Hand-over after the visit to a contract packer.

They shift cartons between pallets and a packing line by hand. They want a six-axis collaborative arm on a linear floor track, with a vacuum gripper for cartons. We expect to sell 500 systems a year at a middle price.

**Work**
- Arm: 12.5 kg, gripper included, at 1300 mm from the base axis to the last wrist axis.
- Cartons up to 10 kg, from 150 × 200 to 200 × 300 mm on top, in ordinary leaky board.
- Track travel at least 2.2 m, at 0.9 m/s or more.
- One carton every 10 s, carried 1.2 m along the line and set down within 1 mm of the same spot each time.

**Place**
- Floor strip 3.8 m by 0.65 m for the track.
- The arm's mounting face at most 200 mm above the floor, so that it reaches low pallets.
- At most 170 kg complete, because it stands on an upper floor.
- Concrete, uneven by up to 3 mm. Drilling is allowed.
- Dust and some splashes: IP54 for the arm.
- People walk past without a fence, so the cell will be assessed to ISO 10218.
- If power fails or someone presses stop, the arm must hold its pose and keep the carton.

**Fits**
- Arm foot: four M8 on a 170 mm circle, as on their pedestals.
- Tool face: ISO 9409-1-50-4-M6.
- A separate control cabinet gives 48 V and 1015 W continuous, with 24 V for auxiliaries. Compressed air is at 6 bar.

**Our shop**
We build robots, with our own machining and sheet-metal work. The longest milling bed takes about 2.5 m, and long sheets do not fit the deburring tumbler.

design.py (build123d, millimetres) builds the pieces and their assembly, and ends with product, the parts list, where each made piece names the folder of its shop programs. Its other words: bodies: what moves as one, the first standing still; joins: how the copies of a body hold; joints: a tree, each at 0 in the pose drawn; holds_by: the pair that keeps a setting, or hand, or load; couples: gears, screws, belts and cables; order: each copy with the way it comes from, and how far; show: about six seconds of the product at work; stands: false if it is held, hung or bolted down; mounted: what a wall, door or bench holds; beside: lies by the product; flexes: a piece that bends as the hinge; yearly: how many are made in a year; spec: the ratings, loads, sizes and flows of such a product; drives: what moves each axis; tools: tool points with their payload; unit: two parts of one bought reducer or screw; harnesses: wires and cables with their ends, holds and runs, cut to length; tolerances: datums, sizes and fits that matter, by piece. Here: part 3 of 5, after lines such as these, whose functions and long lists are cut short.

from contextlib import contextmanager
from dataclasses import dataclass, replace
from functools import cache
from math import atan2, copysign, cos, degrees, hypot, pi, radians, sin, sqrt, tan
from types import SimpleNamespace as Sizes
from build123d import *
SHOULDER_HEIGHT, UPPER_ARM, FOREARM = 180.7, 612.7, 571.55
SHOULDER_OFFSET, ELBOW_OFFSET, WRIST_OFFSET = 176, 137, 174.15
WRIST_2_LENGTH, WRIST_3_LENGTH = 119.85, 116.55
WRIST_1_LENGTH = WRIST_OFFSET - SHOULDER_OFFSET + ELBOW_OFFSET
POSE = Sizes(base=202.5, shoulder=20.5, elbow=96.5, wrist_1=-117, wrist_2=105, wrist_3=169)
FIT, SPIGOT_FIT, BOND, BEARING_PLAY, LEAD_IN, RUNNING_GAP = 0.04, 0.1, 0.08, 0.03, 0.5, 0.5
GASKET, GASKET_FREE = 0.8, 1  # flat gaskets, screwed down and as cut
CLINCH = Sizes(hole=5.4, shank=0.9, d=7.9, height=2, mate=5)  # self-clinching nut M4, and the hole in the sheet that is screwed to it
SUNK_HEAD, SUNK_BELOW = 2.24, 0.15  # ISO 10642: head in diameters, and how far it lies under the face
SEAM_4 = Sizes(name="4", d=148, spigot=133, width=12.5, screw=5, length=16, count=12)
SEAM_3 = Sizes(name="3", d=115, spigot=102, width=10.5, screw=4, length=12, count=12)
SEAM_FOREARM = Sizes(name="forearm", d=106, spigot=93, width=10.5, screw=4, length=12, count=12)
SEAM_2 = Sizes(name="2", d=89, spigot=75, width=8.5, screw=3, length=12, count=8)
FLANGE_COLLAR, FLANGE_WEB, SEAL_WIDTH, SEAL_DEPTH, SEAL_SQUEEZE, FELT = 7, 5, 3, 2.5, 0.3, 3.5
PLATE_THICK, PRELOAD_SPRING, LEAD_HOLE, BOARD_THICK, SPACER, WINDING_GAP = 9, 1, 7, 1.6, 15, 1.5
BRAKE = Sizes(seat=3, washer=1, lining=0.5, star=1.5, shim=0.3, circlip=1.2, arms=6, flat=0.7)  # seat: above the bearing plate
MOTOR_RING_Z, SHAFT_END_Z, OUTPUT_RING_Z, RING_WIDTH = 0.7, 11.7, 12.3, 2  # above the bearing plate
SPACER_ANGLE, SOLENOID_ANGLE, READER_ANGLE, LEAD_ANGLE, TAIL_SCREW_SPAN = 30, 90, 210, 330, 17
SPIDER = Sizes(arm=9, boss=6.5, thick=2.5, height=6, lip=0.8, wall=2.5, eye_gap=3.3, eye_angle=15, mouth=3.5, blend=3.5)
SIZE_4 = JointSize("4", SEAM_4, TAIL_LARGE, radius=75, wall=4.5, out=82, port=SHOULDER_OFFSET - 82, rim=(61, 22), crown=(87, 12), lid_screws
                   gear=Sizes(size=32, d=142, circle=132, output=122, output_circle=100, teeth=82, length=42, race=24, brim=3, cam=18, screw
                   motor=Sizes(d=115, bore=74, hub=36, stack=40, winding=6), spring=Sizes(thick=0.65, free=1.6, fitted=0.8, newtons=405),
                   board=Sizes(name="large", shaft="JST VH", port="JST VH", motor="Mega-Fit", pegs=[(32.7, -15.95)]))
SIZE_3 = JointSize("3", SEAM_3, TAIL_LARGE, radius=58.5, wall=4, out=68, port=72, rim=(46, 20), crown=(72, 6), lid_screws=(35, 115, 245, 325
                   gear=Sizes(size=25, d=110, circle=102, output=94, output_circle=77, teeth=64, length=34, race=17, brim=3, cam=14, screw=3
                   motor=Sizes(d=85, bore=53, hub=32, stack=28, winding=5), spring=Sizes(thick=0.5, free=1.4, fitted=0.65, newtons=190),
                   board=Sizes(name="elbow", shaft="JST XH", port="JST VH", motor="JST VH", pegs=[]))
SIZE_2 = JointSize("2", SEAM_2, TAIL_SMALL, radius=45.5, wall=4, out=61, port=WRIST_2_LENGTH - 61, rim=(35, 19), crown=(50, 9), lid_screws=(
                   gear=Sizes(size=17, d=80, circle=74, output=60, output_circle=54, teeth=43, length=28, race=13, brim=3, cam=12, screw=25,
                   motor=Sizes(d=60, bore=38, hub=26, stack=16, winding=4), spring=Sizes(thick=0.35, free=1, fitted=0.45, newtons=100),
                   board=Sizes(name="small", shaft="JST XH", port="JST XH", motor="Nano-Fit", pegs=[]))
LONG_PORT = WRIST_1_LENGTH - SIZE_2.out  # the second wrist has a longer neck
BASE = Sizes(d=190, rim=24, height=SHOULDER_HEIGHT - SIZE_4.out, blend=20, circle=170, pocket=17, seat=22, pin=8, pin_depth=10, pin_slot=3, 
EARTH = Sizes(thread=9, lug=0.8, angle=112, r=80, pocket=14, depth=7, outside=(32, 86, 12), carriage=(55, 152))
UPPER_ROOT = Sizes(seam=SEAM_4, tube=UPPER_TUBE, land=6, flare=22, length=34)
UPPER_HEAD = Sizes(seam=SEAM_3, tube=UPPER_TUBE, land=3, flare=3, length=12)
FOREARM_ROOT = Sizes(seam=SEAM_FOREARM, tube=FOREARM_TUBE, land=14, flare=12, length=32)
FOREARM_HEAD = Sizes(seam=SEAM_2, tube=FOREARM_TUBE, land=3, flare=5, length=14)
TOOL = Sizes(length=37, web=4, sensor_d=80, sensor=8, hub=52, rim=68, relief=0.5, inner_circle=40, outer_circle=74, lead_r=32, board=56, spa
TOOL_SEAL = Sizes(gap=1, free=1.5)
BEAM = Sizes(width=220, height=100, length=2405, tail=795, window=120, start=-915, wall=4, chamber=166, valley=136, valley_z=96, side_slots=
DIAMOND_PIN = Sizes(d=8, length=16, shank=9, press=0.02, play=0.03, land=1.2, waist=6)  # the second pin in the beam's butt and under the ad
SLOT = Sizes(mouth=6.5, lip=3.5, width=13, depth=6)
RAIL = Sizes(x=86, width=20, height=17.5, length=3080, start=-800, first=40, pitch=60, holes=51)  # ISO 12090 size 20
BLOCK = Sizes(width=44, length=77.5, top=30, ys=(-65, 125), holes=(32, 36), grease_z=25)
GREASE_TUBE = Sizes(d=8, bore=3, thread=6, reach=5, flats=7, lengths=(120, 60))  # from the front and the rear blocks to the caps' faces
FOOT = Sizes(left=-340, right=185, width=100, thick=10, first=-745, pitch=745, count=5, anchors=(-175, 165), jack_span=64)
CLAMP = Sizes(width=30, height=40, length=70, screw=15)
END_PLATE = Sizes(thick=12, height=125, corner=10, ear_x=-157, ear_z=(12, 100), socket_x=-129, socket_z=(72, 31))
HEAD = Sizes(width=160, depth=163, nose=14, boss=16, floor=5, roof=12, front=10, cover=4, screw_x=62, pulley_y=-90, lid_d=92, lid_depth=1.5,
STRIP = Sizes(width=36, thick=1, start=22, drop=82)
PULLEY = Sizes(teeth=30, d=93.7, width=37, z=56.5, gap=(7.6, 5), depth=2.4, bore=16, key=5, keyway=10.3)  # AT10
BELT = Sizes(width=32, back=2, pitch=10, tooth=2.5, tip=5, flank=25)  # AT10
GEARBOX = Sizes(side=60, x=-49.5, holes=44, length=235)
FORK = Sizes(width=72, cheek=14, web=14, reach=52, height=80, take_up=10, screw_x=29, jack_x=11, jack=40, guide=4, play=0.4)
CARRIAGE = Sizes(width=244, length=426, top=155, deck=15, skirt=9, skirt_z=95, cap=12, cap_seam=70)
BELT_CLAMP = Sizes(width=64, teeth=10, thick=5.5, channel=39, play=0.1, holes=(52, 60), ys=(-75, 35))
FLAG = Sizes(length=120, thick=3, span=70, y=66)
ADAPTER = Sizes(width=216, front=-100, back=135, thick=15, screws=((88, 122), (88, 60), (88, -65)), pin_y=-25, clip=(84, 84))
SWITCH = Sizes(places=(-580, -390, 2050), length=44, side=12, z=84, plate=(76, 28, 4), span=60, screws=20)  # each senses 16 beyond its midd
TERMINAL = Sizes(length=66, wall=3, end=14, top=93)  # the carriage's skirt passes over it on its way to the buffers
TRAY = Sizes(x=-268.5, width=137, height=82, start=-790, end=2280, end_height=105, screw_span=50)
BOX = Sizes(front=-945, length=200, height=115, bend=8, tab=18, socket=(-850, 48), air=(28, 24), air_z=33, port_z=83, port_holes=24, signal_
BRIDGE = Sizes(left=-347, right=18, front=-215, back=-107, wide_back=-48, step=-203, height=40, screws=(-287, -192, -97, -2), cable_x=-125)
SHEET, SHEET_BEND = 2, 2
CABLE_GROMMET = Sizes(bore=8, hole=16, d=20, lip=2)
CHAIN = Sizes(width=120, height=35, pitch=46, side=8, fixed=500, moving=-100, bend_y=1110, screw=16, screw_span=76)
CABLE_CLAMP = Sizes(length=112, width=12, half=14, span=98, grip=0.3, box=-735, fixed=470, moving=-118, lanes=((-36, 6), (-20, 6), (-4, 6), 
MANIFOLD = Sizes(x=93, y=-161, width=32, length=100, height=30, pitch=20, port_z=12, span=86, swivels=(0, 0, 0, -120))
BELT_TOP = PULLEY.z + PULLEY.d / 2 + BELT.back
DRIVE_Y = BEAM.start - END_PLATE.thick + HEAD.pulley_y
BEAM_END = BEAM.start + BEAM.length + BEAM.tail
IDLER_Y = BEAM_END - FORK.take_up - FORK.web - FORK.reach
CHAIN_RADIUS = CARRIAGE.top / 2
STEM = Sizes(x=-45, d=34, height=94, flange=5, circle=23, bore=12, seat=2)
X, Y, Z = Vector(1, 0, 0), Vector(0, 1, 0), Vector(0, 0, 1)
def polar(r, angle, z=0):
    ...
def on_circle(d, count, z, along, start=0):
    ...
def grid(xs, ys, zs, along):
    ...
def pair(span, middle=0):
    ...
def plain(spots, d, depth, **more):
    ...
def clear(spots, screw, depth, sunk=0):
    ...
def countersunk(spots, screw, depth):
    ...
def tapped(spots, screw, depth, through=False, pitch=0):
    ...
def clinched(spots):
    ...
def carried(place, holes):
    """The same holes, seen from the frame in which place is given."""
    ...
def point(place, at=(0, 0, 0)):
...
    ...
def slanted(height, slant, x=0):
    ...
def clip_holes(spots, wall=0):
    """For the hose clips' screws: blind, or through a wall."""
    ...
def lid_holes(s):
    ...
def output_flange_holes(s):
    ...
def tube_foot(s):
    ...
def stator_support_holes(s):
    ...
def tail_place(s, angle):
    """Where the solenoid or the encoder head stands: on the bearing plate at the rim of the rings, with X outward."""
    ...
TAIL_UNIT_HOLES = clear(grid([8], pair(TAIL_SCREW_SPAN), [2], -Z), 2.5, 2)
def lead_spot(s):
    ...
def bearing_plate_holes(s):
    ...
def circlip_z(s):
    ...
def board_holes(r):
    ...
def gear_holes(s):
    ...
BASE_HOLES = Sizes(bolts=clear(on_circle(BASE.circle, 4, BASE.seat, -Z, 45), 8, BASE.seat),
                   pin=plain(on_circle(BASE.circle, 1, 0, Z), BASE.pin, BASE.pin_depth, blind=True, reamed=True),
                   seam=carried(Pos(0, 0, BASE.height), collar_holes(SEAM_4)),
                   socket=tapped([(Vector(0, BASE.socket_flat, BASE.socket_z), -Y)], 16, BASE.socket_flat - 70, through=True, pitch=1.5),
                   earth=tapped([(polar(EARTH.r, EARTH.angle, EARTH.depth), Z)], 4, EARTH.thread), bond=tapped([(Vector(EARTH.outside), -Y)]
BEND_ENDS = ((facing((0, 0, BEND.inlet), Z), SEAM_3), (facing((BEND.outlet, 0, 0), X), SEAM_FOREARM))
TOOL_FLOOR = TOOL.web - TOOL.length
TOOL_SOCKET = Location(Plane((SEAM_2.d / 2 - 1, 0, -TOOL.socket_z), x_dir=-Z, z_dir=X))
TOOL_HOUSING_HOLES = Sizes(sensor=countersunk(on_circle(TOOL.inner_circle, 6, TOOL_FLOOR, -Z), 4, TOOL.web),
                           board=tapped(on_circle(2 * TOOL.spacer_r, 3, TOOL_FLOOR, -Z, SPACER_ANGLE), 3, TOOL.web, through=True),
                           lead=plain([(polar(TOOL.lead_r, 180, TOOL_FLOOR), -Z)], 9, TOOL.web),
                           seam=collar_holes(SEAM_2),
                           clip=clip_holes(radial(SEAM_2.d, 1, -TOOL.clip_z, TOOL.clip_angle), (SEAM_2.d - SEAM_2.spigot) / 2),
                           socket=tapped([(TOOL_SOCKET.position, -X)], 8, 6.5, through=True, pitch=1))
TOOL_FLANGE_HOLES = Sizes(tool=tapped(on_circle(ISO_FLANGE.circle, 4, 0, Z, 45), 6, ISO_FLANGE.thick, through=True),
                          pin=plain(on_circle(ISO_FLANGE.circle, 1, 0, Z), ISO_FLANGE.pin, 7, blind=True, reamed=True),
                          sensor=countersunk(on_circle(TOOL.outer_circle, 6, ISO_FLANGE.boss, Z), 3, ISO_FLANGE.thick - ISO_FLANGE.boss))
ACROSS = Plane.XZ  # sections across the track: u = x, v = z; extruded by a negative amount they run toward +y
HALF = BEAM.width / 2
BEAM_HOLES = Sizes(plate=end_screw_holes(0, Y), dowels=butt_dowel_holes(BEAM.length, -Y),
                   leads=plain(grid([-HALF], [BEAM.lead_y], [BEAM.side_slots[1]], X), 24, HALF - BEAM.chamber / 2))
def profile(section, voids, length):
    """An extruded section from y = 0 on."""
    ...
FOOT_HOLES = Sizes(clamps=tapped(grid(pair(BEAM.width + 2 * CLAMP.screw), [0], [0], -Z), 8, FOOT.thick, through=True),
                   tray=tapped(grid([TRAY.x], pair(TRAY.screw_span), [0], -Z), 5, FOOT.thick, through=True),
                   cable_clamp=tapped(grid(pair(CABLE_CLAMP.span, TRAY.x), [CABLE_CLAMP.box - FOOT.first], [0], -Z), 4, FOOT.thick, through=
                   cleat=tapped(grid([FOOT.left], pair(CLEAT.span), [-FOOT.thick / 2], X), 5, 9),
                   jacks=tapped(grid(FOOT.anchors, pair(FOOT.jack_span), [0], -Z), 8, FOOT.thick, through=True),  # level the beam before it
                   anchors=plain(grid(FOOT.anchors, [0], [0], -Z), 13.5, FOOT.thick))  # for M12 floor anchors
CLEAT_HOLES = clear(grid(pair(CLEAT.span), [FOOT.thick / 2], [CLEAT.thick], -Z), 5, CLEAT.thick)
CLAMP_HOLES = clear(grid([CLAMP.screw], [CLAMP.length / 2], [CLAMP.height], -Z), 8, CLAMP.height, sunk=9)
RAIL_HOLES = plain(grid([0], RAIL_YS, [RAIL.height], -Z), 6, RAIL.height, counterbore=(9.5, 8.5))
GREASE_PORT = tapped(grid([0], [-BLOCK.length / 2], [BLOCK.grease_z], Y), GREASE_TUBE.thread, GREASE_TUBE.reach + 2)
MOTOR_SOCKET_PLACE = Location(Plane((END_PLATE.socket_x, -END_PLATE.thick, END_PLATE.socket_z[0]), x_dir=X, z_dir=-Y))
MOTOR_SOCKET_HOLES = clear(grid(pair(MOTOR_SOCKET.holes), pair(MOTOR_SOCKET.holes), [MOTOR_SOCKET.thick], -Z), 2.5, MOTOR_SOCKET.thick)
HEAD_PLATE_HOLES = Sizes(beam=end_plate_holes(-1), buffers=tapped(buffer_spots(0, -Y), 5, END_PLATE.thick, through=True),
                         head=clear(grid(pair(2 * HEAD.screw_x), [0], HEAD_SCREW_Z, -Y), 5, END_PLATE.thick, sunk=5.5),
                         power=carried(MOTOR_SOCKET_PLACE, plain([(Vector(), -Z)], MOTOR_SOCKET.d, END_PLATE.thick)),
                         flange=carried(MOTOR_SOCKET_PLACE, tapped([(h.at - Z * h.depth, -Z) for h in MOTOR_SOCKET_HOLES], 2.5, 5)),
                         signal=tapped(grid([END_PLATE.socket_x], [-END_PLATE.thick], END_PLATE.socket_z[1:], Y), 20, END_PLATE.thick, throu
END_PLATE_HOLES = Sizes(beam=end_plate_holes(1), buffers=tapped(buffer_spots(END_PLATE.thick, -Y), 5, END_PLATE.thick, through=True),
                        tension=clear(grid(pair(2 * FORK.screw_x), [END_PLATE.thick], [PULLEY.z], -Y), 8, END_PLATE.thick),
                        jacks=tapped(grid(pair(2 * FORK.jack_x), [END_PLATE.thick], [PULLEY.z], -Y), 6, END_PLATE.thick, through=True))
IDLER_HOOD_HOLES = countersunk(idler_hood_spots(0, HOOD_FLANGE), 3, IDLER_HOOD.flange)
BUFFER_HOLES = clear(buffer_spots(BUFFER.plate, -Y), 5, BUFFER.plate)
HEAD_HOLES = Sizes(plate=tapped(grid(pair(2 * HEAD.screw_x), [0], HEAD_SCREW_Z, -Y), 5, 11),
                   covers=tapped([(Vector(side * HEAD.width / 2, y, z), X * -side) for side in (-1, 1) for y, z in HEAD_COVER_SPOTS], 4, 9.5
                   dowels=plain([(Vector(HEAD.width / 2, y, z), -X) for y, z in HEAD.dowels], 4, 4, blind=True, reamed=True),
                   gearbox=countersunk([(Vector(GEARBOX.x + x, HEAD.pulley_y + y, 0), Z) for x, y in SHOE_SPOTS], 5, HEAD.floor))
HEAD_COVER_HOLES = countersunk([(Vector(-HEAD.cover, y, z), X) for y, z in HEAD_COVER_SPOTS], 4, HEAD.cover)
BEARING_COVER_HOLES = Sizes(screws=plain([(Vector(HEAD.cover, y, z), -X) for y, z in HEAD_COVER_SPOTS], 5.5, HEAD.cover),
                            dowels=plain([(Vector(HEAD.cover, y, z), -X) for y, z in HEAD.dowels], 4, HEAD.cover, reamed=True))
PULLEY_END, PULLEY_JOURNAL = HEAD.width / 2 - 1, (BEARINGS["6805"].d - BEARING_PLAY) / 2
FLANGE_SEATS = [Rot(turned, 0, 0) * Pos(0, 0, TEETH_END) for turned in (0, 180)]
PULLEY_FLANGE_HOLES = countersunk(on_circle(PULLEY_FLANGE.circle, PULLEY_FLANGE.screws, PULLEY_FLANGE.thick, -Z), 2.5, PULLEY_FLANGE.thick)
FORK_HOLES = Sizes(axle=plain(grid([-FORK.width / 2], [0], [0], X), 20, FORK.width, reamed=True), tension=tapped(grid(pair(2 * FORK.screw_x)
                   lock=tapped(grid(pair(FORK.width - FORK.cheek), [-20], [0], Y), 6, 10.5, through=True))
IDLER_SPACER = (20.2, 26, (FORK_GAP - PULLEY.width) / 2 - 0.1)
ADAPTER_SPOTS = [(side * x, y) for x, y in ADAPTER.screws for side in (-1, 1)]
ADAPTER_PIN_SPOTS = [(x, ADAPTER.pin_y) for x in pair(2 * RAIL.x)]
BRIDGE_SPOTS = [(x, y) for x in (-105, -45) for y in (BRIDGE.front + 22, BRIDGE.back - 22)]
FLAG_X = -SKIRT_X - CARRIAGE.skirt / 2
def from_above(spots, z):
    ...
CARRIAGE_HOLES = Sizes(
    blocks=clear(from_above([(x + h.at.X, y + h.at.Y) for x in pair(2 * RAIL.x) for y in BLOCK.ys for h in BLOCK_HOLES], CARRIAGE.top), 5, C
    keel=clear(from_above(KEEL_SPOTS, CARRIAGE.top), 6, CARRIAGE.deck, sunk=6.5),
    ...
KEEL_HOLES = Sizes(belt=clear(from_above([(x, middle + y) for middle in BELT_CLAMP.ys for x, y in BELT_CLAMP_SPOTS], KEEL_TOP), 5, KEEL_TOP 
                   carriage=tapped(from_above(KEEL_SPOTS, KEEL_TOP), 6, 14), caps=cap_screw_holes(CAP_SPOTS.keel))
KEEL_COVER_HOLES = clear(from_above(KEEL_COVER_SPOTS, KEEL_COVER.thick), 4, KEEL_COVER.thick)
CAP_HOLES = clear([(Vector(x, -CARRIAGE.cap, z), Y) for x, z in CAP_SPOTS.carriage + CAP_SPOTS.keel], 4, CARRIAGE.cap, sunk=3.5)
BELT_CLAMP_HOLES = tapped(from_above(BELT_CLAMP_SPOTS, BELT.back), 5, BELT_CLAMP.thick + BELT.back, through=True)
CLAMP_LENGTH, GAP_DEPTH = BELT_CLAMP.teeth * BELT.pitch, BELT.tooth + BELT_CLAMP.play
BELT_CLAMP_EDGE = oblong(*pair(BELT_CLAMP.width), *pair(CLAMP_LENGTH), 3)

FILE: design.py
CLAMP_CHANNEL = oblong(*pair(BELT_CLAMP.channel), *pair(CLAMP_LENGTH + 20), 7)
GAP_FLOOR = Sizes(length=BELT.width + 4, width=BELT.tip, corner=2)


def make_belt_clamp():
    """Its two lands are screwed hard against the keel. The gaps between them have the AT10 tooth's form, so that ten flanks share the belt's pull."""
    with BuildPart() as clamp:
        extrude(outline(BELT_CLAMP_EDGE, Plane.XY.offset(BELT.back)), -BELT_CLAMP.thick - BELT.back)
        extrude(outline(CLAMP_CHANNEL), BELT.back, mode=Mode.SUBTRACT)
        with BuildSketch(Plane.XY.offset(-GAP_DEPTH)):
            with GridLocations(0, BELT.pitch, 1, BELT_CLAMP.teeth):
                RectangleRounded(GAP_FLOOR.length, GAP_FLOOR.width, GAP_FLOOR.corner)
        extrude(amount=GAP_DEPTH, taper=-BELT.flank, mode=Mode.SUBTRACT)
        drill(BELT_CLAMP_HOLES)
    return clamp.part


FLAG_HOLES = countersunk(grid([0], pair(FLAG.span), [0], Z), 3, FLAG.thick)


def make_switch_flag():
    with BuildPart() as flag:
        block(*pair(CARRIAGE.skirt), *pair(FLAG.length), 0, FLAG.thick, 2)
        drill(FLAG_HOLES)
    return flag.part


ADAPTER_EDGE = oblong(*pair(ADAPTER.width), ADAPTER.front, ADAPTER.back, 6)
ADAPTER_HOLES = Sizes(carriage=clear(from_above(ADAPTER_SPOTS, ADAPTER.thick), 8, ADAPTER.thick, sunk=8.5),
                      arm=tapped(on_circle(BASE.circle, 4, ADAPTER.thick, -Z, 45), 8, ADAPTER.thick, through=True),
                      pins=plain(on_circle(BASE.circle, 2, ADAPTER.thick, -Z), 8, ADAPTER.thick, reamed=True),
                      carriage_pins=plain(from_above(ADAPTER_PIN_SPOTS, ADAPTER.thick), DIAMOND_PIN.d, ADAPTER.thick, reamed=True),
                      clip=clip_holes(from_above([ADAPTER.clip], ADAPTER.thick)))


def make_adapter_plate():
    with BuildPart() as plate:
        extrude(outline(ADAPTER_EDGE), ADAPTER.thick)
        drill(*vars(ADAPTER_HOLES).values())
    return plate.part


MANIFOLD_EDGE = oblong(*pair(MANIFOLD.width), *pair(MANIFOLD.length), 2)
MANIFOLD_YS = [MANIFOLD.pitch * (k - 1.5) for k in range(4)]
MANIFOLD_HOLES = Sizes(screws=clear(grid([0], pair(MANIFOLD.span), [MANIFOLD.height], -Z), 4, MANIFOLD.height, sunk=6.5),
                       inlets=[replace(h, depth=MANIFOLD.width / 2 + 3) for h in tapped(grid([-MANIFOLD.width / 2], MANIFOLD_YS, [MANIFOLD.port_z], X), 10, 8, pitch=1)],
                       outlets=[replace(h, depth=MANIFOLD.height - MANIFOLD.port_z) for h in tapped(grid([0], MANIFOLD_YS, [MANIFOLD.height], -Z), 10, 8, pitch=1)])


def make_manifold():
    with BuildPart() as manifold:
        extrude(outline(MANIFOLD_EDGE), MANIFOLD.height)
        drill(MANIFOLD_HOLES.screws, MANIFOLD_HOLES.inlets)
        drill(MANIFOLD_HOLES.outlets)
    return manifold.part


def make_elbow_fitting():
    with BuildPart() as fitting:
        boss((0, 0, 0), -Z, 10, 6)
        hexagon(13, 0, 4)
        turn([(0, 4), (6, 4), (6, 18, 2), (0, 18)])
        boss((0, 0, 11), -X, 10.5, 21)
        boss((0, 0, -6), Z, 4, 18, Mode.SUBTRACT)
        boss((1, 0, 11), -X, 6, 23, Mode.SUBTRACT)
    return fitting.part


# ================================================================ switches and terminal cover
SWITCH_RISE = SWITCH.z - BEAM.side_slots[2]
SWITCH_PLATE_HOLES = Sizes(slot=clear(grid(pair(SWITCH.span), [0], [SWITCH.plate[2]], -Z), 4, SWITCH.plate[2]),
                           switch=tapped(grid(pair(SWITCH.screws), [SWITCH_RISE], [SWITCH.plate[2]], -Z), 3, SWITCH.plate[2], through=True))
SWITCH_HOLES = clear(grid(pair(SWITCH.screws), [0], [SWITCH.side], -Z), 3, SWITCH.side, sunk=3.5)


def make_switch_plate():
    top = SWITCH_RISE + SWITCH.side / 2
    with BuildPart() as plate:
        block(*pair(SWITCH.plate[0]), top - SWITCH.plate[1], top, 0, SWITCH.plate[2], 2)
        drill(*vars(SWITCH_PLATE_HOLES).values())
    return plate.part


def make_proximity_switch():
    with BuildPart() as switch:
        block(*pair(SWITCH.length), *pair(SWITCH.side), 0, SWITCH.side, 1)
        boss((SWITCH.length / 2, 0, SWITCH.side / 2), X, 8, 20)
        drill(SWITCH_HOLES)
    return switch.part


TERMINAL_DEPTH, TERMINAL_Z = -HALF - END_PLATE.ear_x, (END_PLATE.ear_z[0], TERMINAL.top)
TERMINAL_HOLES = clear(grid([-TERMINAL_DEPTH], [TERMINAL.length - TERMINAL.end / 2], BEAM.side_slots[::2], X), 4, TERMINAL_DEPTH, sunk=5.5)
TERMINAL_EDGE = [*[(0, z) for z in TERMINAL_Z], *[(-TERMINAL_DEPTH, z, END_PLATE.corner) for z in TERMINAL_Z[::-1]]]
TERMINAL_ROOM = oblong(TERMINAL.wall - TERMINAL_DEPTH, 20, END_PLATE.ear_z[0] + TERMINAL.wall, TERMINAL.top - TERMINAL.wall, END_PLATE.corner - 1)


def make_terminal_cover():
    with BuildPart() as cover:
        profile(TERMINAL_EDGE, [], TERMINAL.length)
        extrude(outline(TERMINAL_ROOM, ACROSS), TERMINAL.end - TERMINAL.length, mode=Mode.SUBTRACT)
        drill(TERMINAL_HOLES)
    return cover.part


# ================================================================ tray, junction box, chain and bridge
FOLD = SHEET + SHEET_BEND
TRAY_HALF = TRAY.width / 2 - FOLD
FOOT_YS = [FOOT.first + FOOT.pitch * k for k in range(FOOT.count)]
BOX_BACK_SCREW, BOX_SCREW_Z = BOX.front + BOX.length - 22, (22, 62)
TRAY_SPOTS = grid([0], [y for foot in FOOT_YS for y in pair(TRAY.screw_span, foot)], [SHEET], -Z)


def tray_sheet(start, end, *more):
    return Sizes(thick=SHEET, bend=SHEET_BEND, base=oblong(-TRAY_HALF, TRAY_HALF, start, end + len(more)),
                 flanges=[((TRAY_HALF, start), (TRAY_HALF, end), TRAY.height, 1), ((-TRAY_HALF, end), (-TRAY_HALF, start), TRAY.height, 1), *more])


# The tray is two lengths that butt on the middle foot
FRONT_TRAY_SHEET = tray_sheet(TRAY.start, FOOT_YS[2] - 0.25)
REAR_TRAY_SHEET = tray_sheet(FOOT_YS[2] + 0.25, TRAY.end - FOLD - 1, ((TRAY_HALF - 1, TRAY.end - FOLD), (1 - TRAY_HALF, TRAY.end - FOLD), TRAY.end_height, 12))
FRONT_TRAY_HOLES = Sizes(feet=plain(TRAY_SPOTS[:FOOT.count], 6, SHEET),
                         chain=clinched(grid(pair(CHAIN.screw_span), [CHAIN.fixed + CHAIN.screw], [SHEET], -Z)),
                         clamp=clear(grid(pair(CABLE_CLAMP.span), [CABLE_CLAMP.box, CABLE_CLAMP.fixed], [SHEET], -Z), 4, SHEET),
                         box=clinched([(Vector(side * TRAY.width / 2, BOX_BACK_SCREW, z), X * -side) for side in (-1, 1) for z in (40, BOX_SCREW_Z[1])]))
REAR_TRAY_HOLES = plain(TRAY_SPOTS[FOOT.count:], 6, SHEET)


def make_front_tray():
    with BuildPart() as tray:
        fold(FRONT_TRAY_SHEET)
        break_edges(tray, SHEET)
        drill(*vars(FRONT_TRAY_HOLES).values())
    return tray.part


def make_rear_tray():
    with BuildPart() as tray:
        fold(REAR_TRAY_SHEET)
        break_edges(tray, SHEET)
        drill(REAR_TRAY_HOLES)
    return tray.part


# The box's hood lies on its back: z = 0 is its top, and y runs from the front of the box.
BOX_HALF = TRAY.width / 2 - BOX.bend
BOX_HOOD_SHEET = Sizes(thick=SHEET, bend=BOX.bend, base=oblong(-BOX_HALF, BOX_HALF, 0, BOX.length),
                       flanges=[((BOX_HALF, 0), (BOX_HALF, BOX.length), BOX.height, 2), ((-BOX_HALF, BOX.length), (-BOX_HALF, 0), BOX.height, 2)])
BOX_SIDE, BOX_TAB_SCREW = TRAY.width / 2 + SHEET, BOX.tab - 6
BOX_SOCKET = Location(Plane((BOX_SIDE, BOX.socket[0] - BOX.front, BOX.height - BOX.socket[1]), x_dir=Y, z_dir=X))
HEAVY_SOCKET_HOLES = clear(grid(pair(70), pair(32), [4], -Z), 4, 4)  # size 6B housing
BOX_HOOD_HOLES = Sizes(top=plain(grid(pair(80), [BOX_TAB_SCREW], [0], Z), CLINCH.mate, SHEET),
                       sides=plain([(Vector(side * BOX_SIDE, BOX_TAB_SCREW, BOX.height - z), X * -side) for side in (-1, 1) for z in BOX_SCREW_Z], CLINCH.mate, SHEET),
                       tray=plain([(Vector(-copysign(BOX_SIDE, h.at.X), h.at.Y - BOX.front, BOX.height - h.at.Z), -h.along) for h in FRONT_TRAY_HOLES.box], CLINCH.mate, SHEET),
                       socket=carried(BOX_SOCKET, clinched([(h.at - Z * h.depth, -Z) for h in HEAVY_SOCKET_HOLES]) + plain([(Vector(), -Z)], 32, SHEET)))


def make_box_hood():
    with BuildPart() as hood:
        fold(BOX_HOOD_SHEET)
        drill(*vars(BOX_HOOD_HOLES).values())
    return hood.part


# The front panel lies on its face: y is up.
PANEL_TOP = BOX.height - SHEET
BOX_PANEL_SHEET = Sizes(thick=SHEET, bend=SHEET_BEND,
                        base=both_sides([(TRAY_HALF, FOLD), (TRAY_HALF, 82), (TRAY.width / 2 - 0.2, 82), (TRAY.width / 2 - 0.2, PANEL_TOP - 0.2, BOX.bend), (52, PANEL_TOP - 0.2), (52, PANEL_TOP - FOLD)]),
                        flanges=[((TRAY_HALF, FOLD + 2), (TRAY_HALF, 80), BOX.tab, 2), ((-TRAY_HALF, 80), (-TRAY_HALF, FOLD + 2), BOX.tab, 2),
                                 ((50, PANEL_TOP - FOLD), (-50, PANEL_TOP - FOLD), BOX.tab, 2), ((2 - TRAY_HALF, FOLD), (TRAY_HALF - 2, FOLD), FOOT.first - FOOT.width / 2 - BOX.front + 4, 2)])
BOX_PANEL_HOLES = Sizes(air=plain(grid(pair(BOX.air[0]), pair(BOX.air[1], BOX.air_z), [0], Z), 14.3, SHEET),
                        port=plain(grid([0], [BOX.port_z], [0], Z), 20.3, SHEET),
                        flange=clear(grid(pair(BOX.port_holes), pair(BOX.port_holes, BOX.port_z), [0], Z), 2.5, SHEET),
                        studs=clear(grid(pair(2 * BOX.signal_x), [BOX.air_z], [0], Z), 5, SHEET),
                        tabs=clinched(grid(pair(80), [PANEL_TOP], [BOX_TAB_SCREW], -Y) + [(Vector(side * TRAY.width / 2, z, BOX_TAB_SCREW), X * -side) for side in (-1, 1) for z in BOX_SCREW_Z]))


def make_box_panel():
    with BuildPart() as panel:
        fold(BOX_PANEL_SHEET)
        drill(*vars(BOX_PANEL_HOLES).values())
    return panel.part


def make_heavy_socket():
    with BuildPart() as socket:
        block(*pair(80), *pair(43), 0, 4, 4)
        block(*pair(60), *pair(40), 4, 27, 5)
        block(*pair(50), *pair(30), 14, 27, 3, Mode.SUBTRACT)
        block(*pair(22), *pair(48), 12, 22, 2)  # locking lever
        boss((0, 0, 0), -Z, 30, 8)
        drill(HEAVY_SOCKET_HOLES)
    return socket.part


def make_blanking_plug():
    with BuildPart() as plug:
        turn([(0, -8), (10, -8, LEAD_IN), (10, 0), (13, 0), (13, 3, 1), (0, 3)])
        hexagon(8, 1, 3, Mode.SUBTRACT)
    return plug.part


def bridge_plan(left, right, front, back, step):
    return [(left, front), (right, front), (right, back), (step, back), (step, BRIDGE.wide_back), (left, BRIDGE.wide_back)]


BRIDGE_LEFT, BRIDGE_FRONT, BRIDGE_BACK = BRIDGE.left + FOLD, BRIDGE.front + SHEET + FOLD, BRIDGE.back - FOLD
BRIDGE_SHEET = Sizes(thick=SHEET, bend=SHEET_BEND, base=bridge_plan(BRIDGE_LEFT, BRIDGE.right, BRIDGE_FRONT, BRIDGE_BACK, BRIDGE.step),
                     flanges=[((BRIDGE_LEFT, BRIDGE_FRONT), (BRIDGE.right, BRIDGE_FRONT), BRIDGE.height - FOLD - 0.5, 2),
                              ((BRIDGE.right, BRIDGE_BACK), (BRIDGE.step + 3, BRIDGE_BACK), BRIDGE.height - SHEET, 2)])
BRIDGE_HOLES = Sizes(carriage=clear(from_above(BRIDGE_SPOTS, SHEET), 5, SHEET),
                     chain=clinched(grid(pair(CHAIN.screw_span, TRAY.x), [CHAIN.moving + CHAIN.screw], [SHEET], -Z)),
                     clamp=clear(grid(pair(CABLE_CLAMP.span, TRAY.x), [CABLE_CLAMP.moving], [SHEET], -Z), 4, SHEET),
                     cover=clinched(grid(BRIDGE.screws, [BRIDGE.front + SHEET], [16], Y)),
                     grommet=plain(grid([BRIDGE.cable_x], [BRIDGE.back], [22], -Y), CABLE_GROMMET.hole, SHEET))


def make_bridge():
    with BuildPart() as bridge:
        fold(BRIDGE_SHEET)
        break_edges(bridge, SHEET)
        drill(*vars(BRIDGE_HOLES).values())
    return bridge.part


# The cover lies on its back: z = 0 is its top, and its x runs against the track's.
COVER_LEFT, COVER_FRONT = -BRIDGE.left - FOLD, BRIDGE.front + FOLD

BRIDGE_COVER_SHEET = Sizes(thick=SHEET, bend=SHEET_BEND, base=bridge_plan(COVER_LEFT, -BRIDGE.right, COVER_FRONT, BRIDGE.back, -BRIDGE.step),
                           flanges=[((-BRIDGE.right, COVER_FRONT), (COVER_LEFT - 0.5, COVER_FRONT), BRIDGE.height - 0.5, 1),
                                    ((COVER_LEFT, COVER_FRONT + 0.5), (COVER_LEFT, BRIDGE.wide_back), BRIDGE.height - 0.5, 1)])
BRIDGE_COVER_HOLES = plain([(Vector(-h.at.X, BRIDGE.front, BRIDGE.height - h.at.Z), Y) for h in BRIDGE_HOLES.cover], CLINCH.mate, SHEET)


def make_bridge_cover():
    with BuildPart() as cover:
        fold(BRIDGE_COVER_SHEET)
        break_edges(cover, SHEET)
        drill(BRIDGE_COVER_HOLES)
    return cover.part


CABLE_CLAMP_HOLES = clear(grid(pair(CABLE_CLAMP.span), [0], [-CABLE_CLAMP.half], Z), 4, CABLE_CLAMP.half)


def make_cable_clamp():
    """One of two like halves; z = 0 is the face between them."""
    with BuildPart() as half:
        block(*pair(CABLE_CLAMP.length), *pair(CABLE_CLAMP.width), -CABLE_CLAMP.half, 0)
        for x, d in CABLE_CLAMP.lanes:
            boss((x, -CABLE_CLAMP.width / 2, 0), Y, d - CABLE_CLAMP.grip, CABLE_CLAMP.width, Mode.SUBTRACT)
        drill(CABLE_CLAMP_HOLES)
    return half.part


CHAIN_HOLES = [clear(grid(pair(CHAIN.screw_span), [y + CHAIN.screw], [z + 4], -Z), 4, 4) for y, z in ((CHAIN.fixed, 0), (CHAIN.moving, 2 * CHAIN_RADIUS))]


def chain_links():
    """The middle of each link, from the fixed end round the bend to the moving one."""
    lower, bow, upper, middle = CHAIN.bend_y - CHAIN.fixed, pi * CHAIN_RADIUS, CHAIN.bend_y - CHAIN.moving, CHAIN.height / 2 + CHAIN_RADIUS
    for k in range(1, round((lower + bow + upper) / CHAIN.pitch) - 1):
        run = CHAIN.pitch * (k + 0.5) - lower
        turned = min(max(run, 0), bow)
        yield Pos(0, CHAIN.bend_y, middle) * Rot(degrees(turned / CHAIN_RADIUS), 0, 0) * Pos(0, run - turned, -CHAIN_RADIUS)


def make_energy_chain():
    h, top = CHAIN.height, 2 * CHAIN_RADIUS
    outer, inner = CHAIN_RADIUS + h / 2, CHAIN_RADIUS - h / 2
    band = [(CHAIN.fixed, 0), (CHAIN.bend_y + outer, 0, outer - 0.1), (CHAIN.bend_y + outer, top + h, outer - 0.1), (CHAIN.moving, top + h, 8), (CHAIN.moving, top),
            (CHAIN.bend_y + inner, top, inner - 0.1), (CHAIN.bend_y + inner, h, inner - 0.1), (CHAIN.fixed, h, 8)]
    with BuildPart() as chain:
        for x in (-CHAIN.width / 2, CHAIN.width / 2 - CHAIN.side):
            extrude(outline(band, Plane.YZ.offset(x)), CHAIN.side)
        with Locations(*[link * Pos(0, 0, z) for link in chain_links() for z in pair(h - 9)]):
            Box(CHAIN.width - CHAIN.side, 24, 3)  # cross bars
        with Locations(*[link * Pos(x, 0, 0) for link in chain_links() for x in pair(CHAIN.width)]):
            Box(4, 2, h + 4, mode=Mode.SUBTRACT)  # joints of the side links
        for y, z in ((CHAIN.fixed, 0), (CHAIN.moving, top)):
            block(*pair(CHAIN.width - CHAIN.side), y, y + 2 * CHAIN.screw, z, z + 4)  # end brackets
        drill(*CHAIN_HOLES)
    return chain.part


# ================================================================ where each copy stands, what it moves with, and when it goes in
PLACES, BODIES, JOINS, ORDER = {}, {"frame": []}, [], []
STEPS = [ORDER]


def rounded(vector):
    return [round(v, 4) + 0.0 for v in vector]


class Bench:
    """Puts copies on one body, at places given in one frame, and notes each step."""

    def __init__(self, body, frame):
        self.body, self.frame = body, frame

    def at(self, place):
        return Bench(self.body, self.frame * place)

    def point(self, *at):
        return rounded(point(self.frame, Vector(*at)))

    def way(self, along):
        return [round(v, 7) + 0.0 for v in way(self.frame, along)]

    def copy(self, piece, place=Pos()):
        PLACES.setdefault(piece, []).append(self.frame * place)
        BODIES.setdefault(self.body, []).append(f"{piece}-{len(PLACES[piece])}")
        return BODIES[self.body][-1]

    def step(self, names, come=None, travel=40, **more):
        STEPS[-1].append({"put": names, **({"from": self.way(come), "travel": travel} if come else {}), **more})

    def put(self, piece, place=Pos(), come=None, travel=40, join=None, **more):
        name = self.copy(piece, place)
        self.step([name], come, travel, **more)
        if join:
            JOINS.append([name, *join])
        return name

    def screws(self, piece, holes, well=0):
        """A screw on the seat of each hole; those that go in the same way share a step."""
        ways = {}
        for h in holes:
            seat = h.at + h.along * (SUNK_BELOW if h.countersink else h.counterbore[1])
            ways.setdefault(tuple(round(-v, 9) + 0.0 for v in h.along), []).append(self.copy(piece, Location(Plane(seat, z_dir=-h.along))))
        for come, names in ways.items():
            self.step(names, Vector(come), float(piece.split("x")[-1]) + holes[0].counterbore[1] + 2 + well)

    def bearing(self, size, place, come, seat, turning):
        """The outer ring is bonded into its seat with retaining compound."""
        outer, inner = self.copy(f"Bearing {size} outer ring", place), Bench(turning, self.frame).copy(f"Bearing {size} inner ring", place)
        self.step([outer, inner], come, 90)
        JOINS.append([outer, seat, "glue"])
        return inner

    def dowel(self, hole, into):
        self.put("Dowel 4x8", aim(hole.at + hole.along * hole.depth, -hole.along), -hole.along, 12, (into, "press"))

    def with_nuts(self, piece, holes):
        """A sheet whose clinch nuts are pressed in before it is fitted."""
        with group(piece.lower()):
            sheet = self.put(piece)
            for h in holes:
                self.put("Clinch nut M4", aim(h.at + h.along * h.depth, h.along), h.along, 5, (sheet, "press"))
        return [f"@{piece.lower()}"]


@contextmanager
def group(name):
    """What is put inside is built aside, to go in later as one."""
    STEPS.append([])
    yield
    ORDER.append({"group": name, "steps": STEPS.pop()})


def aim(at, along, x_dir=None):
    return Location(Plane(at, x_dir=x_dir, z_dir=along))


# ---------------------------------------------------------------- the track
track, slide = Bench("frame", Pos(0, 0, FOOT.thick)), Bench("carriage", Pos(0, 0, FOOT.thick))
track.put("Beam", Pos(0, BEAM.start, 0))
PIN_PAIR = ("Dowel 8x16", "Diamond pin 8x16")
for butt_pin, hole in zip(PIN_PAIR, BEAM_HOLES.dowels):
    track.put(butt_pin, aim(hole.at + Y * (BEAM.start - hole.depth), Y, X), Y, 20, ("Beam-1", "press"))
track.put("Idler housing", Pos(0, BEAM_END - BEAM.tail, 0), Y)
for foot_y in FOOT_YS:
    foot_bench = track.at(Pos(0, foot_y, 0))
    foot_bench.put("Foot", come=-Z)
    foot_bench.screws("Set screw M8x10", FOOT_HOLES.jacks)
    for clamp_turn in (0, 180):
        clamp_bench = foot_bench.at(Rot(0, 0, clamp_turn) * Pos(HALF, -CLAMP.length / 2, 0))
        clamp_bench.put("Beam clamp", come=X, travel=10)
        clamp_bench.screws("Cap screw M8x40", CLAMP_HOLES)
    cleat_bench = foot_bench.at(aim((FOOT.left, 0, -FOOT.thick), -X, -Y))
    cleat_bench.put("Tray cleat", come=Z)
    cleat_bench.screws("Button screw M5x12", CLEAT_HOLES)
for rail_x in pair(2 * RAIL.x):
    rail_bench = track.at(Pos(rail_x, RAIL.start, BEAM.height))
    rail_bench.put("Slot bar", Pos(0, 0, -SLOT.lip), Y, BEAM.length)
    rail_bench.put("Profile rail size 20", come=Z)
    rail_bench.screws("Cap screw M5x18", RAIL_HOLES)
BLOCK_BENCHES = [slide.at(Pos(x, y, BEAM.height) * Rot(0, 0, turned)) for x in pair(2 * RAIL.x) for y, turned in zip(BLOCK.ys, (0, 180))]
for block_bench in BLOCK_BENCHES:
    slide.step([block_bench.copy("Ball block size 20")], Y, BEAM_END + 200)
SWITCH_BENCHES = [track.at(aim((-HALF, y, BEAM.side_slots[2]), -X, -Y)) for y in SWITCH.places]
NUT_SPOTS = [(y + h.at.X, BEAM.side_slots[2]) for y in SWITCH.places for h in SWITCH_PLATE_HOLES.slot] + [(BEAM.start + h.at.Y, h.at.Z) for h in TERMINAL_HOLES]
for nut_y, nut_z in sorted(NUT_SPOTS, reverse=True):
    track.put("Slot nut M4", aim((SLOT.lip - HALF, nut_y, nut_z), -X, Y), -Y, nut_y - BEAM.start + 20)
for switch_bench in SWITCH_BENCHES:
    switch_bench.put("Switch plate", come=Z, travel=20)
    switch_bench.screws("Button screw M4x12", SWITCH_PLATE_HOLES.slot)
    on_plate = switch_bench.at(Pos(0, SWITCH_RISE, SWITCH.plate[2]))
    on_plate.put("Proximity switch", come=Z, travel=20)
    on_plate.screws("Cap screw M3x12", SWITCH_HOLES)

with group("carriage"):
    slide.put("Carriage")
    flag_bench = slide.at(Pos(FLAG_X, FLAG.y, CARRIAGE.skirt_z - FLAG.thick))
    flag_bench.put("Switch flag", come=-Z)
    flag_bench.screws("Countersunk screw M3x8", FLAG_HOLES)
slide.step(["@carriage"], Z, 80)
slide.screws("Cap screw M5x16", CARRIAGE_HOLES.blocks)
for block_bench, tube_length in zip(BLOCK_BENCHES, 2 * GREASE_TUBE.lengths):
    block_bench.put(f"Grease tube {tube_length}", aim(GREASE_PORT[0].at, -Y, X), -Y, tube_length + 10)

IDLER_FRAME, DRIVE_FRAME = aim((0, IDLER_Y, PULLEY.z), X, Y), aim((0, DRIVE_Y, PULLEY.z), X, Y)
idler, drive = Bench("idler pulley", track.frame * IDLER_FRAME), Bench("drive pulley", track.frame * DRIVE_FRAME)


def flanged(bench, pulley):
    bench.put(pulley)
    for seat in FLANGE_SEATS:
        bench.at(seat).put("Pulley flange", come=Z, travel=70)
        bench.at(seat).screws("Countersunk screw M2.5x8", PULLEY_FLANGE_HOLES)


with group("drive pulley"):
    flanged(drive, "Drive pulley")
with group("idler pulley"):
    flanged(idler, "Idler pulley")
    for seat_z, side in ((-PULLEY.width / 2, -Z), (PULLEY.width / 2 - 12, Z)):
        idler.bearing("6004", Pos(0, 0, seat_z), side, "Idler pulley-1", "frame")
with group("idler"):
    track.put("Idler fork", Pos(0, IDLER_Y, PULLEY.z))
    track.step(["@idler pulley"], -Y, 90)
    for spacer_z in (PULLEY.width / 2, -PULLEY.width / 2 - IDLER_SPACER[2]):
        track.put("Idler spacer", IDLER_FRAME * Pos(0, 0, spacer_z), -Y, 80)
    track.put("Idler axle", IDLER_FRAME, X, 90)  # slides through fork, spacers and bearings, and is locked by two set screws
    track.at(Pos(0, IDLER_Y, PULLEY.z)).screws("Set screw M6x10", FORK_HOLES.lock)
STEPS[-1].append({"put": ["@idler"], "from": [0, 1, 0], "travel": 150})
far_end = track.at(Pos(0, BEAM_END, 0))

near_end, head_bench = track.at(Pos(0, BEAM.start, 0)), track.at(Pos(0, BEAM.start - END_PLATE.thick, 0))
with group("drive head"):
    head_bench.put("Drive head")
    head_bench.put("Gearbox shoe", Pos(GEARBOX.x, HEAD.pulley_y, HEAD.floor), -X, 80)
    track.step([track.copy("Track gearmotor", Pos(GEARBOX.x, DRIVE_Y, PULLEY.z)), drive.copy("Track gearmotor shaft")], -X, 110)
    head_bench.screws("Countersunk screw M5x35", HEAD_HOLES.gearbox)
    drive.step(["@drive pulley"], Z, 110)
    head_bench.put("Head cover", Pos(-HEAD.width / 2, 0, 0), -X)
    head_bench.at(Pos(-HEAD.width / 2, 0, 0)).screws("Countersunk screw M4x12", HEAD_COVER_HOLES)
    near_end.put("Head plate", come=Y, travel=170)
    near_end.screws("Cap screw M5x16", HEAD_PLATE_HOLES.head)
    head_bench.put("Head strip", Pos(0, HEAD.nose - HEAD.depth, END_PLATE.height + STRIP.thick) * Rot(0, 180, 0), Z, 90, ("Drive head-1", "glue"))
track.step(["@drive head"], -Y, 170)
near_end.screws("Cap screw M6x20", HEAD_PLATE_HOLES.beam)
motor_socket = near_end.at(MOTOR_SOCKET_PLACE)
motor_socket.put("Motor power socket", come=Z)
motor_socket.screws("Cap screw M2.5x6", MOTOR_SOCKET_HOLES)
near_end.put("Signal socket", aim(HEAD_PLATE_HOLES.signal[0].at, -Y), -Y)
# The belt is pushed along between the ribs on the beam's floor while the far end and the side of the head are still open.
track.put("Belt AT10", Pos(0, (IDLER_Y + DRIVE_Y) / 2, PULLEY.z), in_place="threaded")
bearing_cover = head_bench.at(Pos(HEAD.width / 2, 0, 0))
with group("bearing cover"):
    bearing_cover.put("Bearing cover")
    JOINS.append([track.at(DRIVE_FRAME).bearing("6805", Pos(0, 0, PULLEY_END - 7), -Z, "Bearing cover-1", "drive pulley"), "Drive pulley-1", "glue"])
track.step(["@bearing cover"], X)
bearing_cover.screws("Button screw M4x12", BEARING_COVER_HOLES.screws)
for hole in HEAD_HOLES.dowels:
    head_bench.dowel(hole, "Drive head-1")
with group("keel"):
    slide.put("Carriage keel")
    for clamp_y in BELT_CLAMP.ys:
        slide.put("Belt clamp", Pos(0, clamp_y, BELT_TOP - BELT.back), -Z, 10)
    slide.screws("Cap screw M5x35", KEEL_HOLES.belt)
slide.step(["@keel"], Y, CARRIAGE.length + 10)
slide.screws("Cap screw M6x20", CARRIAGE_HOLES.keel)
deck = slide.at(Pos(0, 0, CARRIAGE.top))
deck.put("Keel cover", come=Z, travel=10)
deck.screws("Button screw M4x8", KEEL_COVER_HOLES)
far_end.put("End plate", come=Y)
far_end.screws("Cap screw M6x20", END_PLATE_HOLES.beam)
far_end.screws("Cap screw M8x40", END_PLATE_HOLES.tension)
for hole in END_PLATE_HOLES.jacks:
    far_end.put("Set screw M6x40", aim((hole.at.X, FORK.jack - FORK.take_up, hole.at.Z), Y), Y, FORK.jack)
    far_end.put("Lock nut M6", aim(hole.at, Y), Y, FORK.jack)
far_end.put("Idler hood", come=Z)
far_end.screws("Countersunk screw M3x8", IDLER_HOOD_HOLES)
for end_bench in (near_end, far_end.at(Rot(0, 0, 180))):
    end_bench.put("Buffer", come=Z)
    end_bench.screws("Button screw M5x12", BUFFER_HOLES)
for cap_turn in (0, 180):
    cap_bench = slide.at(Rot(0, 0, cap_turn) * Pos(0, -CARRIAGE.length / 2, 0))
    cap_bench.put("Carriage cap", come=-Y, travel=20)
    cap_bench.screws("Button screw M4x16", CAP_HOLES)
terminal = near_end.at(Pos(-HALF, 0, 0))
terminal.put("Terminal cover", come=-X, travel=30)
terminal.screws("Cap screw M4x50", TERMINAL_HOLES)

# ---------------------------------------------------------------- tray, chain, bridge and junction box
tray_bench = track.at(Pos(TRAY.x, 0, 0))
tray_bench.step(tray_bench.with_nuts("Front tray", FRONT_TRAY_HOLES.chain + FRONT_TRAY_HOLES.box), Z, 120)
tray_bench.put("Rear tray", come=Z, travel=120)
tray_bench.screws("Button screw M5x10", FRONT_TRAY_HOLES.feet + REAR_TRAY_HOLES)
deck.step(deck.with_nuts("Bridge", BRIDGE_HOLES.chain + BRIDGE_HOLES.cover), Z)
deck.screws("Thread lock button screw M5x10", BRIDGE_HOLES.carriage)
deck.put("Grommet", aim(BRIDGE_HOLES.grommet[0].at, -Y), Y, 10)
chain_bench = tray_bench.at(Pos(0, 0, SHEET))
chain_bench.put("Energy chain", come=Z, travel=120)
chain_bench.screws("Button screw M4x8", CHAIN_HOLES[0])
Bench("carriage", chain_bench.frame).screws("Button screw M4x8", CHAIN_HOLES[1])
CLAMP_BENCHES = {hold: bench.at(Pos(TRAY.x, y, SHEET + CABLE_CLAMP.half))
                 for hold, bench, y in (("box", track, CABLE_CLAMP.box), ("fixed", track, CABLE_CLAMP.fixed), ("moving", deck, CABLE_CLAMP.moving))}
CLAMP_BOTTOMS = {hold: bench.put("Cable clamp", come=Z) for hold, bench in CLAMP_BENCHES.items()}
manifold_bench = deck.at(Pos(MANIFOLD.x, MANIFOLD.y, 0))
manifold_bench.put("Air manifold", come=Z)
manifold_bench.screws("Cap screw M4x30", MANIFOLD_HOLES.screws)
ELBOW_BENCHES = [manifold_bench.at(Pos(outlet.at) * Rot(0, 0, swivel)) for outlet, swivel in zip(MANIFOLD_HOLES.outlets, MANIFOLD.swivels)]
for inlet, elbow_bench in zip(MANIFOLD_HOLES.inlets, ELBOW_BENCHES):
    manifold_bench.put("Straight fitting", aim(inlet.at, -X, Z), -X, 10)
    elbow_bench.put("Elbow fitting", come=Z, travel=10)
panel = tray_bench.at(aim((0, BOX.front, 0), Y, -X))
box_hood = tray_bench.at(Pos(0, BOX.front, BOX.height) * Rot(0, 180, 0))
PANEL_WITH_NUTS, HOOD_WITH_NUTS = panel.with_nuts("Box panel", BOX_PANEL_HOLES.tabs), box_hood.with_nuts("Box hood", BOX_HOOD_HOLES.socket[:-1])
with group("junction box"):
    panel.step(PANEL_WITH_NUTS)
    for hole in BOX_PANEL_HOLES.air:
        panel.put("Bulkhead fitting", aim(hole.at, -Z, X), -Z)
        panel.put("Bulkhead nut", Pos(hole.at + Z * SHEET), Z, 25)
    panel.put("Blanking plug", aim(BOX_PANEL_HOLES.port[0].at, -Z), -Z)
    panel.put("Blanking plug nut", Pos(BOX_PANEL_HOLES.port[0].at + Z * SHEET), Z, 25)
    panel.screws("Button screw M5x10", BOX_PANEL_HOLES.studs)  # earth studs: for the socket's lead, and for the site's bonding
    for hole in BOX_PANEL_HOLES.studs:
        panel.put("Thin nut M5", Pos(hole.at + Z * SHEET), Z, 15)
    box_hood.step(HOOD_WITH_NUTS, -Z, 130)
    box_hood.screws("Button screw M4x8", BOX_HOOD_HOLES.top + BOX_HOOD_HOLES.sides)
    box_hood.at(BOX_SOCKET).put("Arm cable socket", come=Z)
    box_hood.at(BOX_SOCKET).screws("Button screw M4x8", HEAVY_SOCKET_HOLES)
    BOX_EARTH_SEAT = BOX_PANEL_HOLES.studs[1].at + Z * (SHEET + 3)
    BOX_EARTH_NUT = panel.put("Thin nut M5", Pos(BOX_EARTH_SEAT + Z * EARTH.lug), Z, 15)
track.step(["@junction box"], -Y, 60)
box_hood.screws("Button screw M4x8", BOX_HOOD_HOLES.tray)
adapter = deck.at(Pos(0, 0, ADAPTER.thick))
for deck_pin, hole in zip(PIN_PAIR, CARRIAGE_HOLES.pins):
    slide.put(deck_pin, Pos(hole.at - Z * hole.depth), Z, 20, ("Carriage-1", "press"))
deck.put("Adapter plate", come=Z)
deck.screws("Cap screw M8x20", ADAPTER_HOLES.carriage)
for hole in ADAPTER_HOLES.pins:
    deck.put("Dowel 8x16", Pos(hole.at - Z * 9), Z, 20, ("Adapter plate-1", "press"))

# ---------------------------------------------------------------- the arm
PORT_TO_JOINT = aim((0, 0, 0), X, Z)  # a joint whose output faces the port before it
OUTPUT_TO_JOINT = aim((0, 0, 0), -X, Z)  # a joint whose port faces the output before it
BASE_FRAME = adapter.frame * Pos(0, 0, SHOULDER_HEIGHT) * Rot(0, 0, POSE.base)
SHOULDER_FRAME = BASE_FRAME * Pos(SHOULDER_OFFSET, 0, 0) * PORT_TO_JOINT * Rot(0, 0, -POSE.shoulder)
ELBOW_FRAME = SHOULDER_FRAME * Pos(UPPER_ARM, 0, 0) * Rot(0, 0, 180)
BEND_FRAME = ELBOW_FRAME * Pos(0, 0, -ELBOW_OFFSET) * Rot(0, 0, 180 - POSE.elbow)
WRIST_1_FRAME = BEND_FRAME * Pos(FOREARM, 0, 0) * Rot(0, 180, 0)
WRIST_2_FRAME = WRIST_1_FRAME * Pos(0, 0, -WRIST_1_LENGTH) * Rot(0, 0, 180 + POSE.wrist_1) * OUTPUT_TO_JOINT
WRIST_3_FRAME = WRIST_2_FRAME * Pos(0, 0, -WRIST_2_LENGTH) * Rot(0, 0, POSE.wrist_2) * OUTPUT_TO_JOINT
TOOL_FRAME = WRIST_3_FRAME * Pos(0, 0, -SIZE_2.out) * Rot(0, 0, POSE.wrist_3 + 180)


def port_of(frame, port):
    return frame * facing((port, 0, 0), X)


def build_joint(name, s, frame, body, output_body, collar, housing_piece):
    """Builds one joint aside. collar is the frame of the collar that its output flange goes into."""
    n, tail, m = s.name, s.tail.name, s.seam.screw
    first_screw = point(frame.inverse() * collar, collar_holes(s.seam)[0].at)
    case, rotor = Bench(body, frame), Bench(f"{name} rotor", frame)
    output = Bench(output_body, frame * Rot(0, 0, degrees(atan2(first_screw.Y, first_screw.X)) - 180 / s.seam.count))
    j = Sizes(name=name, size=s, case=case, output=output, clutch={})
    with group(f"{name} rotor"):
        shaft = rotor.put(f"Rotor shaft {n}")
        j.rotor = rotor.put(f"Magnet rotor {n}", come=Z, travel=90, join=(shaft, "glue"))
    with group(f"{name} bearing plate"):
        j.plate = case.put(f"Bearing plate {n}")
        case.put("Lead bush", Pos(lead_spot(s)), Z, 15, (j.plate, "press"))
        case.put(f"Preload wave spring {tail}", Pos(0, 0, s.plate_face + s.bearing.width), -Z, 15)  # sets the preload of both bearings while the compound cures
        JOINS.append([case.bearing(s.tail.bearing, Pos(0, 0, s.plate_face), -Z, j.plate, rotor.body), shaft, "press"])
    with group(f"{name} drive"):
        j.support = case.put(f"Stator support {n}")
        JOINS.append([case.bearing(s.tail.bearing, Pos(0, 0, s.ledge_face - s.bearing.width), Z, j.support, rotor.body), shaft, "press"])
        j.stator = case.put(f"Stator {n}", come=Z, travel=90, join=(j.support, "glue"))
        case.step([f"@{name} rotor"], Z, 130)
        case.step([f"@{name} bearing plate"], Z)
        case.screws("Countersunk screw M3x8", stator_support_holes(s).plate)
        j.generator, j.flexspline, j.spline = rotor.copy(f"Wave generator {n}"), case.copy(f"Flexspline {n}"), output.copy(f"Circular spline {n}")
        case.step([j.generator, j.flexspline, case.copy(f"Crossed roller ring {n}"), j.spline], -Z, 60)
        JOINS.append([j.generator, shaft, "press"])
    with group(f"{name} output"):
        j.flange = output.put(f"Output flange {n}")
        output.dowel(output_flange_holes(s).seam[-1], j.flange)
        output.put(f"Output seal {n}", Pos(0, 0, 2.5 - s.out), in_place="opened")
    with group(f"{name} cable tube"):
        j.tube = output.put(f"Cable tube {n}")
        output.put(f"Output encoder ring {tail}", Pos(0, 0, s.deck + OUTPUT_RING_Z), Z, 20, (j.tube, "glue"))
    on_spacers, on_spider = case.at(Pos(0, 0, s.deck + SPACER)), case.at(Pos(0, 0, s.deck + SPACER + SPIDER.height))
    with group(f"{name} spider"):
        spider = on_spacers.put(f"Encoder spider {n}")
        on_spacers.bearing(s.tail.tube_bearing, Pos(0, 0, SPIDER.lip), Z, spider, output_body)
        j.port_grommet = on_spacers.put("Spider grommet", Pos(polar(s.eye_r, SPIDER.eye_angle)), Z, 10)
    with group(name):
        j.housing = case.put(housing_piece)
        case.step([f"@{name} drive"], -Z, 140)
        case.screws(f"Cap screw M{m}x{s.gear.screw}", gear_holes(s))
        rotor.put(f"Motor encoder ring {tail}", Pos(0, 0, s.deck), Z, 70, (shaft, "glue"))
        level = s.deck + BRAKE.seat
        for layer in ("washer", "lining", "star", "lining", "washer"):
            j.clutch[layer] = (Bench(f"{name} brake star", frame) if layer == "star" else rotor).put(f"Brake {layer} {tail}", Pos(0, 0, level), Z, 70)
            level += getattr(BRAKE, layer)
        rotor.put(f"Brake disc spring {n}", Pos(0, 0, level), Z, 70)
        rotor.put(f"Brake shim {tail}", Pos(0, 0, level + s.spring.fitted), Z, 70)
        rotor.put(f"Circlip {tail}", Pos(0, 0, circlip_z(s)), Z, 70, (shaft, "snap"))
        case.step([f"@{name} cable tube"], Z, 170)
        output.put(f"Felt seal {tail}", Pos(0, 0, s.gear_face), -Z, 20)  # keeps the gear's grease out of the hollow shaft
        case.step([f"@{name} output"], -Z)
        output.screws(f"Cap screw M{m}x{s.gear.output_screw}", output_flange_holes(s).gear)
        output.put(f"Tube nut {tail}", aim((0, 0, s.gear_face - FLANGE_WEB), -Z), -Z, 20)
        output.put(f"Tube bush {tail}", aim((0, 0, tube_foot(s)), -Z), -Z, 20, (j.tube, "press"))
        j.brake = Bench(f"{name} brake pin", frame * tail_place(s, SOLENOID_ANGLE))
        j.solenoid, j.pin = case.copy("Brake solenoid", tail_place(s, SOLENOID_ANGLE)), j.brake.copy("Brake solenoid pin")
        case.step([j.solenoid, j.pin], Z, 70)
        j.reader = case.put("Encoder head", tail_place(s, READER_ANGLE), Z, 70)
        case.screws("Cap screw M2.5x6", [h for angle in (SOLENOID_ANGLE, READER_ANGLE) for h in carried(tail_place(s, angle), TAIL_UNIT_HOLES)])
        case.step([case.copy("Board spacer", Pos(h.at)) for h in bearing_plate_holes(s).spacers], Z, 70)
        case.step([f"@{name} spider"], Z, 70)
        j.board = on_spider.put(f"Drive board {s.board.name}", come=Z, travel=60)
        on_spider.screws("Cap screw M3x12", board_holes(s.tail.spacer_r))
        j.shaft_grommet = on_spider.put("Board grommet", come=Z, travel=10)
    return j


def build_tube(name, body, start, end, root, head):
    """A tube with its two ends welded on; start and end are the frames of the collars that it stands in."""
    with group(name):
        middle = Bench(body, start).put(f"{name} tube", Pos(0, 0, root.length))
        for piece, collar in (("root", start), ("head", end)):
            Bench(body, collar).put(f"{name} {piece}", come=-Z, join=(middle, "weld"))
        for piece, collar, seam in (("root", start, root.seam), ("head", end, head.seam)):
            Bench(body, collar).dowel(*dowel_hole(seam), f"{name} {piece}-1")


def close_seam(seam, body, collar, what, come):
    """Brings what along the seam's axis, screws collar to spigot and pulls the band over the screws."""
    bench = Bench(body, collar)
    bench.step([what], come, 25)
    bench.screws(f"Countersunk screw M{seam.screw}x{seam.length}", collar_holes(seam))
    bench.put(f"Seam band {seam.name}", Pos(0, 0, -seam.width), in_place="opened")


BASE_COLLAR = adapter.frame * Pos(0, 0, BASE.height)
BEND_INLET, BEND_OUTLET = (BEND_FRAME * place for place, _ in BEND_ENDS)
base_socket = adapter.at(aim(BASE_HOLES.socket[0].at, Y, -X))


def earth_screw(bench, hole):
    """Its head stands off the face by the ring terminal under it."""
    return bench.put("Earth screw M4x8", aim(hole.at - hole.along * EARTH.lug, -hole.along), -hole.along, 12)


with group("arm foot"):
    adapter.put("Base")
    base_socket.put("Base socket", come=Z, travel=35)
    FOOT_EARTH = earth_screw(adapter, *BASE_HOLES.earth)
adapter.step(["@arm foot"], Z)
adapter.screws("Cap screw M8x35", BASE_HOLES.bolts)
FOOT_BOND, CARRIAGE_BOND = earth_screw(adapter, *BASE_HOLES.bond), earth_screw(slide, *CARRIAGE_HOLES.earth)
base_socket.put("Base plug", Pos(0, 0, 10), Z, 15)
CLAMP_TOPS = {}

for hold, clamp_bench in CLAMP_BENCHES.items():  # closed once cable and hoses lie in them
    CLAMP_TOPS[hold] = clamp_bench.put("Cable clamp", Rot(180, 0, 0), Z)
    clamp_bench.at(Rot(180, 0, 0)).screws("Cap screw M4x35", CABLE_CLAMP_HOLES)
    if hold == "fixed":  # under the chain: in from the side, over the tray's wall
        ORDER[-2:] = [{"put": step["put"], "path": [[0, 0, 95], [-150, 0, 0]]} for step in ORDER[-2:]]
    if hold != "box":
        clamp_bench.step([clamp_bench.copy("Lock nut M4", Pos(h.at - Z * (SHEET + 3))) for h in CABLE_CLAMP_HOLES], -Z, 6)
J1 = build_joint("base", SIZE_4, BASE_FRAME, "shoulder link", "carriage", BASE_COLLAR, "Housing 4")
close_seam(SEAM_4, "carriage", BASE_COLLAR, "@base", Z)
J2 = build_joint("shoulder", SIZE_4, SHOULDER_FRAME, "upper arm", "shoulder link", port_of(BASE_FRAME, SIZE_4.port), "Housing 4")
close_seam(SEAM_4, "shoulder link", port_of(BASE_FRAME, SIZE_4.port), "@shoulder", Z)
build_tube("Upper arm", "upper arm", port_of(SHOULDER_FRAME, SIZE_4.port), port_of(ELBOW_FRAME, SIZE_3.port), UPPER_ROOT, UPPER_HEAD)
close_seam(SEAM_4, "upper arm", port_of(SHOULDER_FRAME, SIZE_4.port), "@Upper arm", Z)
J3 = build_joint("elbow", SIZE_3, ELBOW_FRAME, "upper arm", "forearm", BEND_INLET, "Housing 3")
close_seam(SEAM_3, "upper arm", port_of(ELBOW_FRAME, SIZE_3.port), "@elbow", -Z)
close_seam(SEAM_3, "forearm", BEND_INLET, Bench("forearm", BEND_FRAME).copy("Elbow bend"), -Z)
build_tube("Forearm", "forearm", BEND_OUTLET, port_of(WRIST_1_FRAME, SIZE_2.port), FOREARM_ROOT, FOREARM_HEAD)
close_seam(SEAM_FOREARM, "forearm", BEND_OUTLET, "@Forearm", Z)
J4 = build_joint("wrist 1", SIZE_2, WRIST_1_FRAME, "forearm", "wrist 1 link", port_of(WRIST_2_FRAME, LONG_PORT), "Housing 2")
close_seam(SEAM_2, "forearm", port_of(WRIST_1_FRAME, SIZE_2.port), "@wrist 1", -Z)
J5 = build_joint("wrist 2", SIZE_2, WRIST_2_FRAME, "wrist 1 link", "wrist 2 link", port_of(WRIST_3_FRAME, SIZE_2.port), "Housing 2 long")
close_seam(SEAM_2, "wrist 1 link", port_of(WRIST_2_FRAME, LONG_PORT), "@wrist 2", -Z)
J6 = build_joint("wrist 3", SIZE_2, WRIST_3_FRAME, "wrist 2 link", "tool", TOOL_FRAME, "Housing 2")
close_seam(SEAM_2, "wrist 2 link", port_of(WRIST_3_FRAME, SIZE_2.port), "@wrist 3", -Z)
ARM_JOINTS = [J1, J2, J3, J4, J5, J6]

tool = Bench("tool", TOOL_FRAME)
tool_face, tool_board = tool.at(Pos(0, 0, SIZE_2.out - WRIST_3_LENGTH)), tool.at(Pos(0, 0, TOOL_FLOOR + TOOL.spacer))
with group("tool end"):
    tool.put("Tool housing")
    tool.put("Force torque sensor", Pos(0, 0, -TOOL.length), -Z)
    tool.screws("Countersunk screw M4x10", TOOL_HOUSING_HOLES.sensor)
    tool.put("Tool seal", Pos(0, 0, -TOOL.length - (TOOL_SEAL.gap + TOOL_SEAL.free) / 2), -Z)
    tool_face.put("Tool flange", come=-Z)
    tool_face.screws("Countersunk screw M3x10", TOOL_FLANGE_HOLES.sensor)
    tool.step([tool.copy("Tool board spacer", Pos(h.at)) for h in TOOL_HOUSING_HOLES.board], Z)
    tool_board.put("Tool board", come=Z)
    tool_board.screws("Cap screw M3x12", board_holes(TOOL.spacer_r))
    TOOL_GROMMET = tool_board.put("Board grommet", come=Z, travel=10)
    tool.put("Tool socket", TOOL_SOCKET, X, 15)
close_seam(SEAM_2, "tool", TOOL_FRAME, "@tool end", -Z)
for joint in ARM_JOINTS:
    on_rim = joint.case.at(Location(slanted(*joint.size.rim)))
    on_rim.put(f"Lid gasket {joint.size.name}", come=Z)
    on_rim.put(f"Lid {joint.size.name}", Pos(0, 0, GASKET), Z)
    on_rim.at(Pos(0, 0, GASKET)).screws("Cap screw M3x8", lid_holes(joint.size), well=50)
bridge_cover = deck.at(Pos(0, 0, BRIDGE.height) * Rot(0, 180, 0))
bridge_cover.put("Bridge cover", come=-Y, travel=180)
bridge_cover.screws("Button screw M4x8", BRIDGE_COVER_HOLES)

# ---------------------------------------------------------------- the gripper
stem_bench = tool_face.at(Rot(0, 0, 180) * Pos(0, 0, -STEM.height))
gripper = stem_bench.at(Pos(-STEM.x, 0, 0))
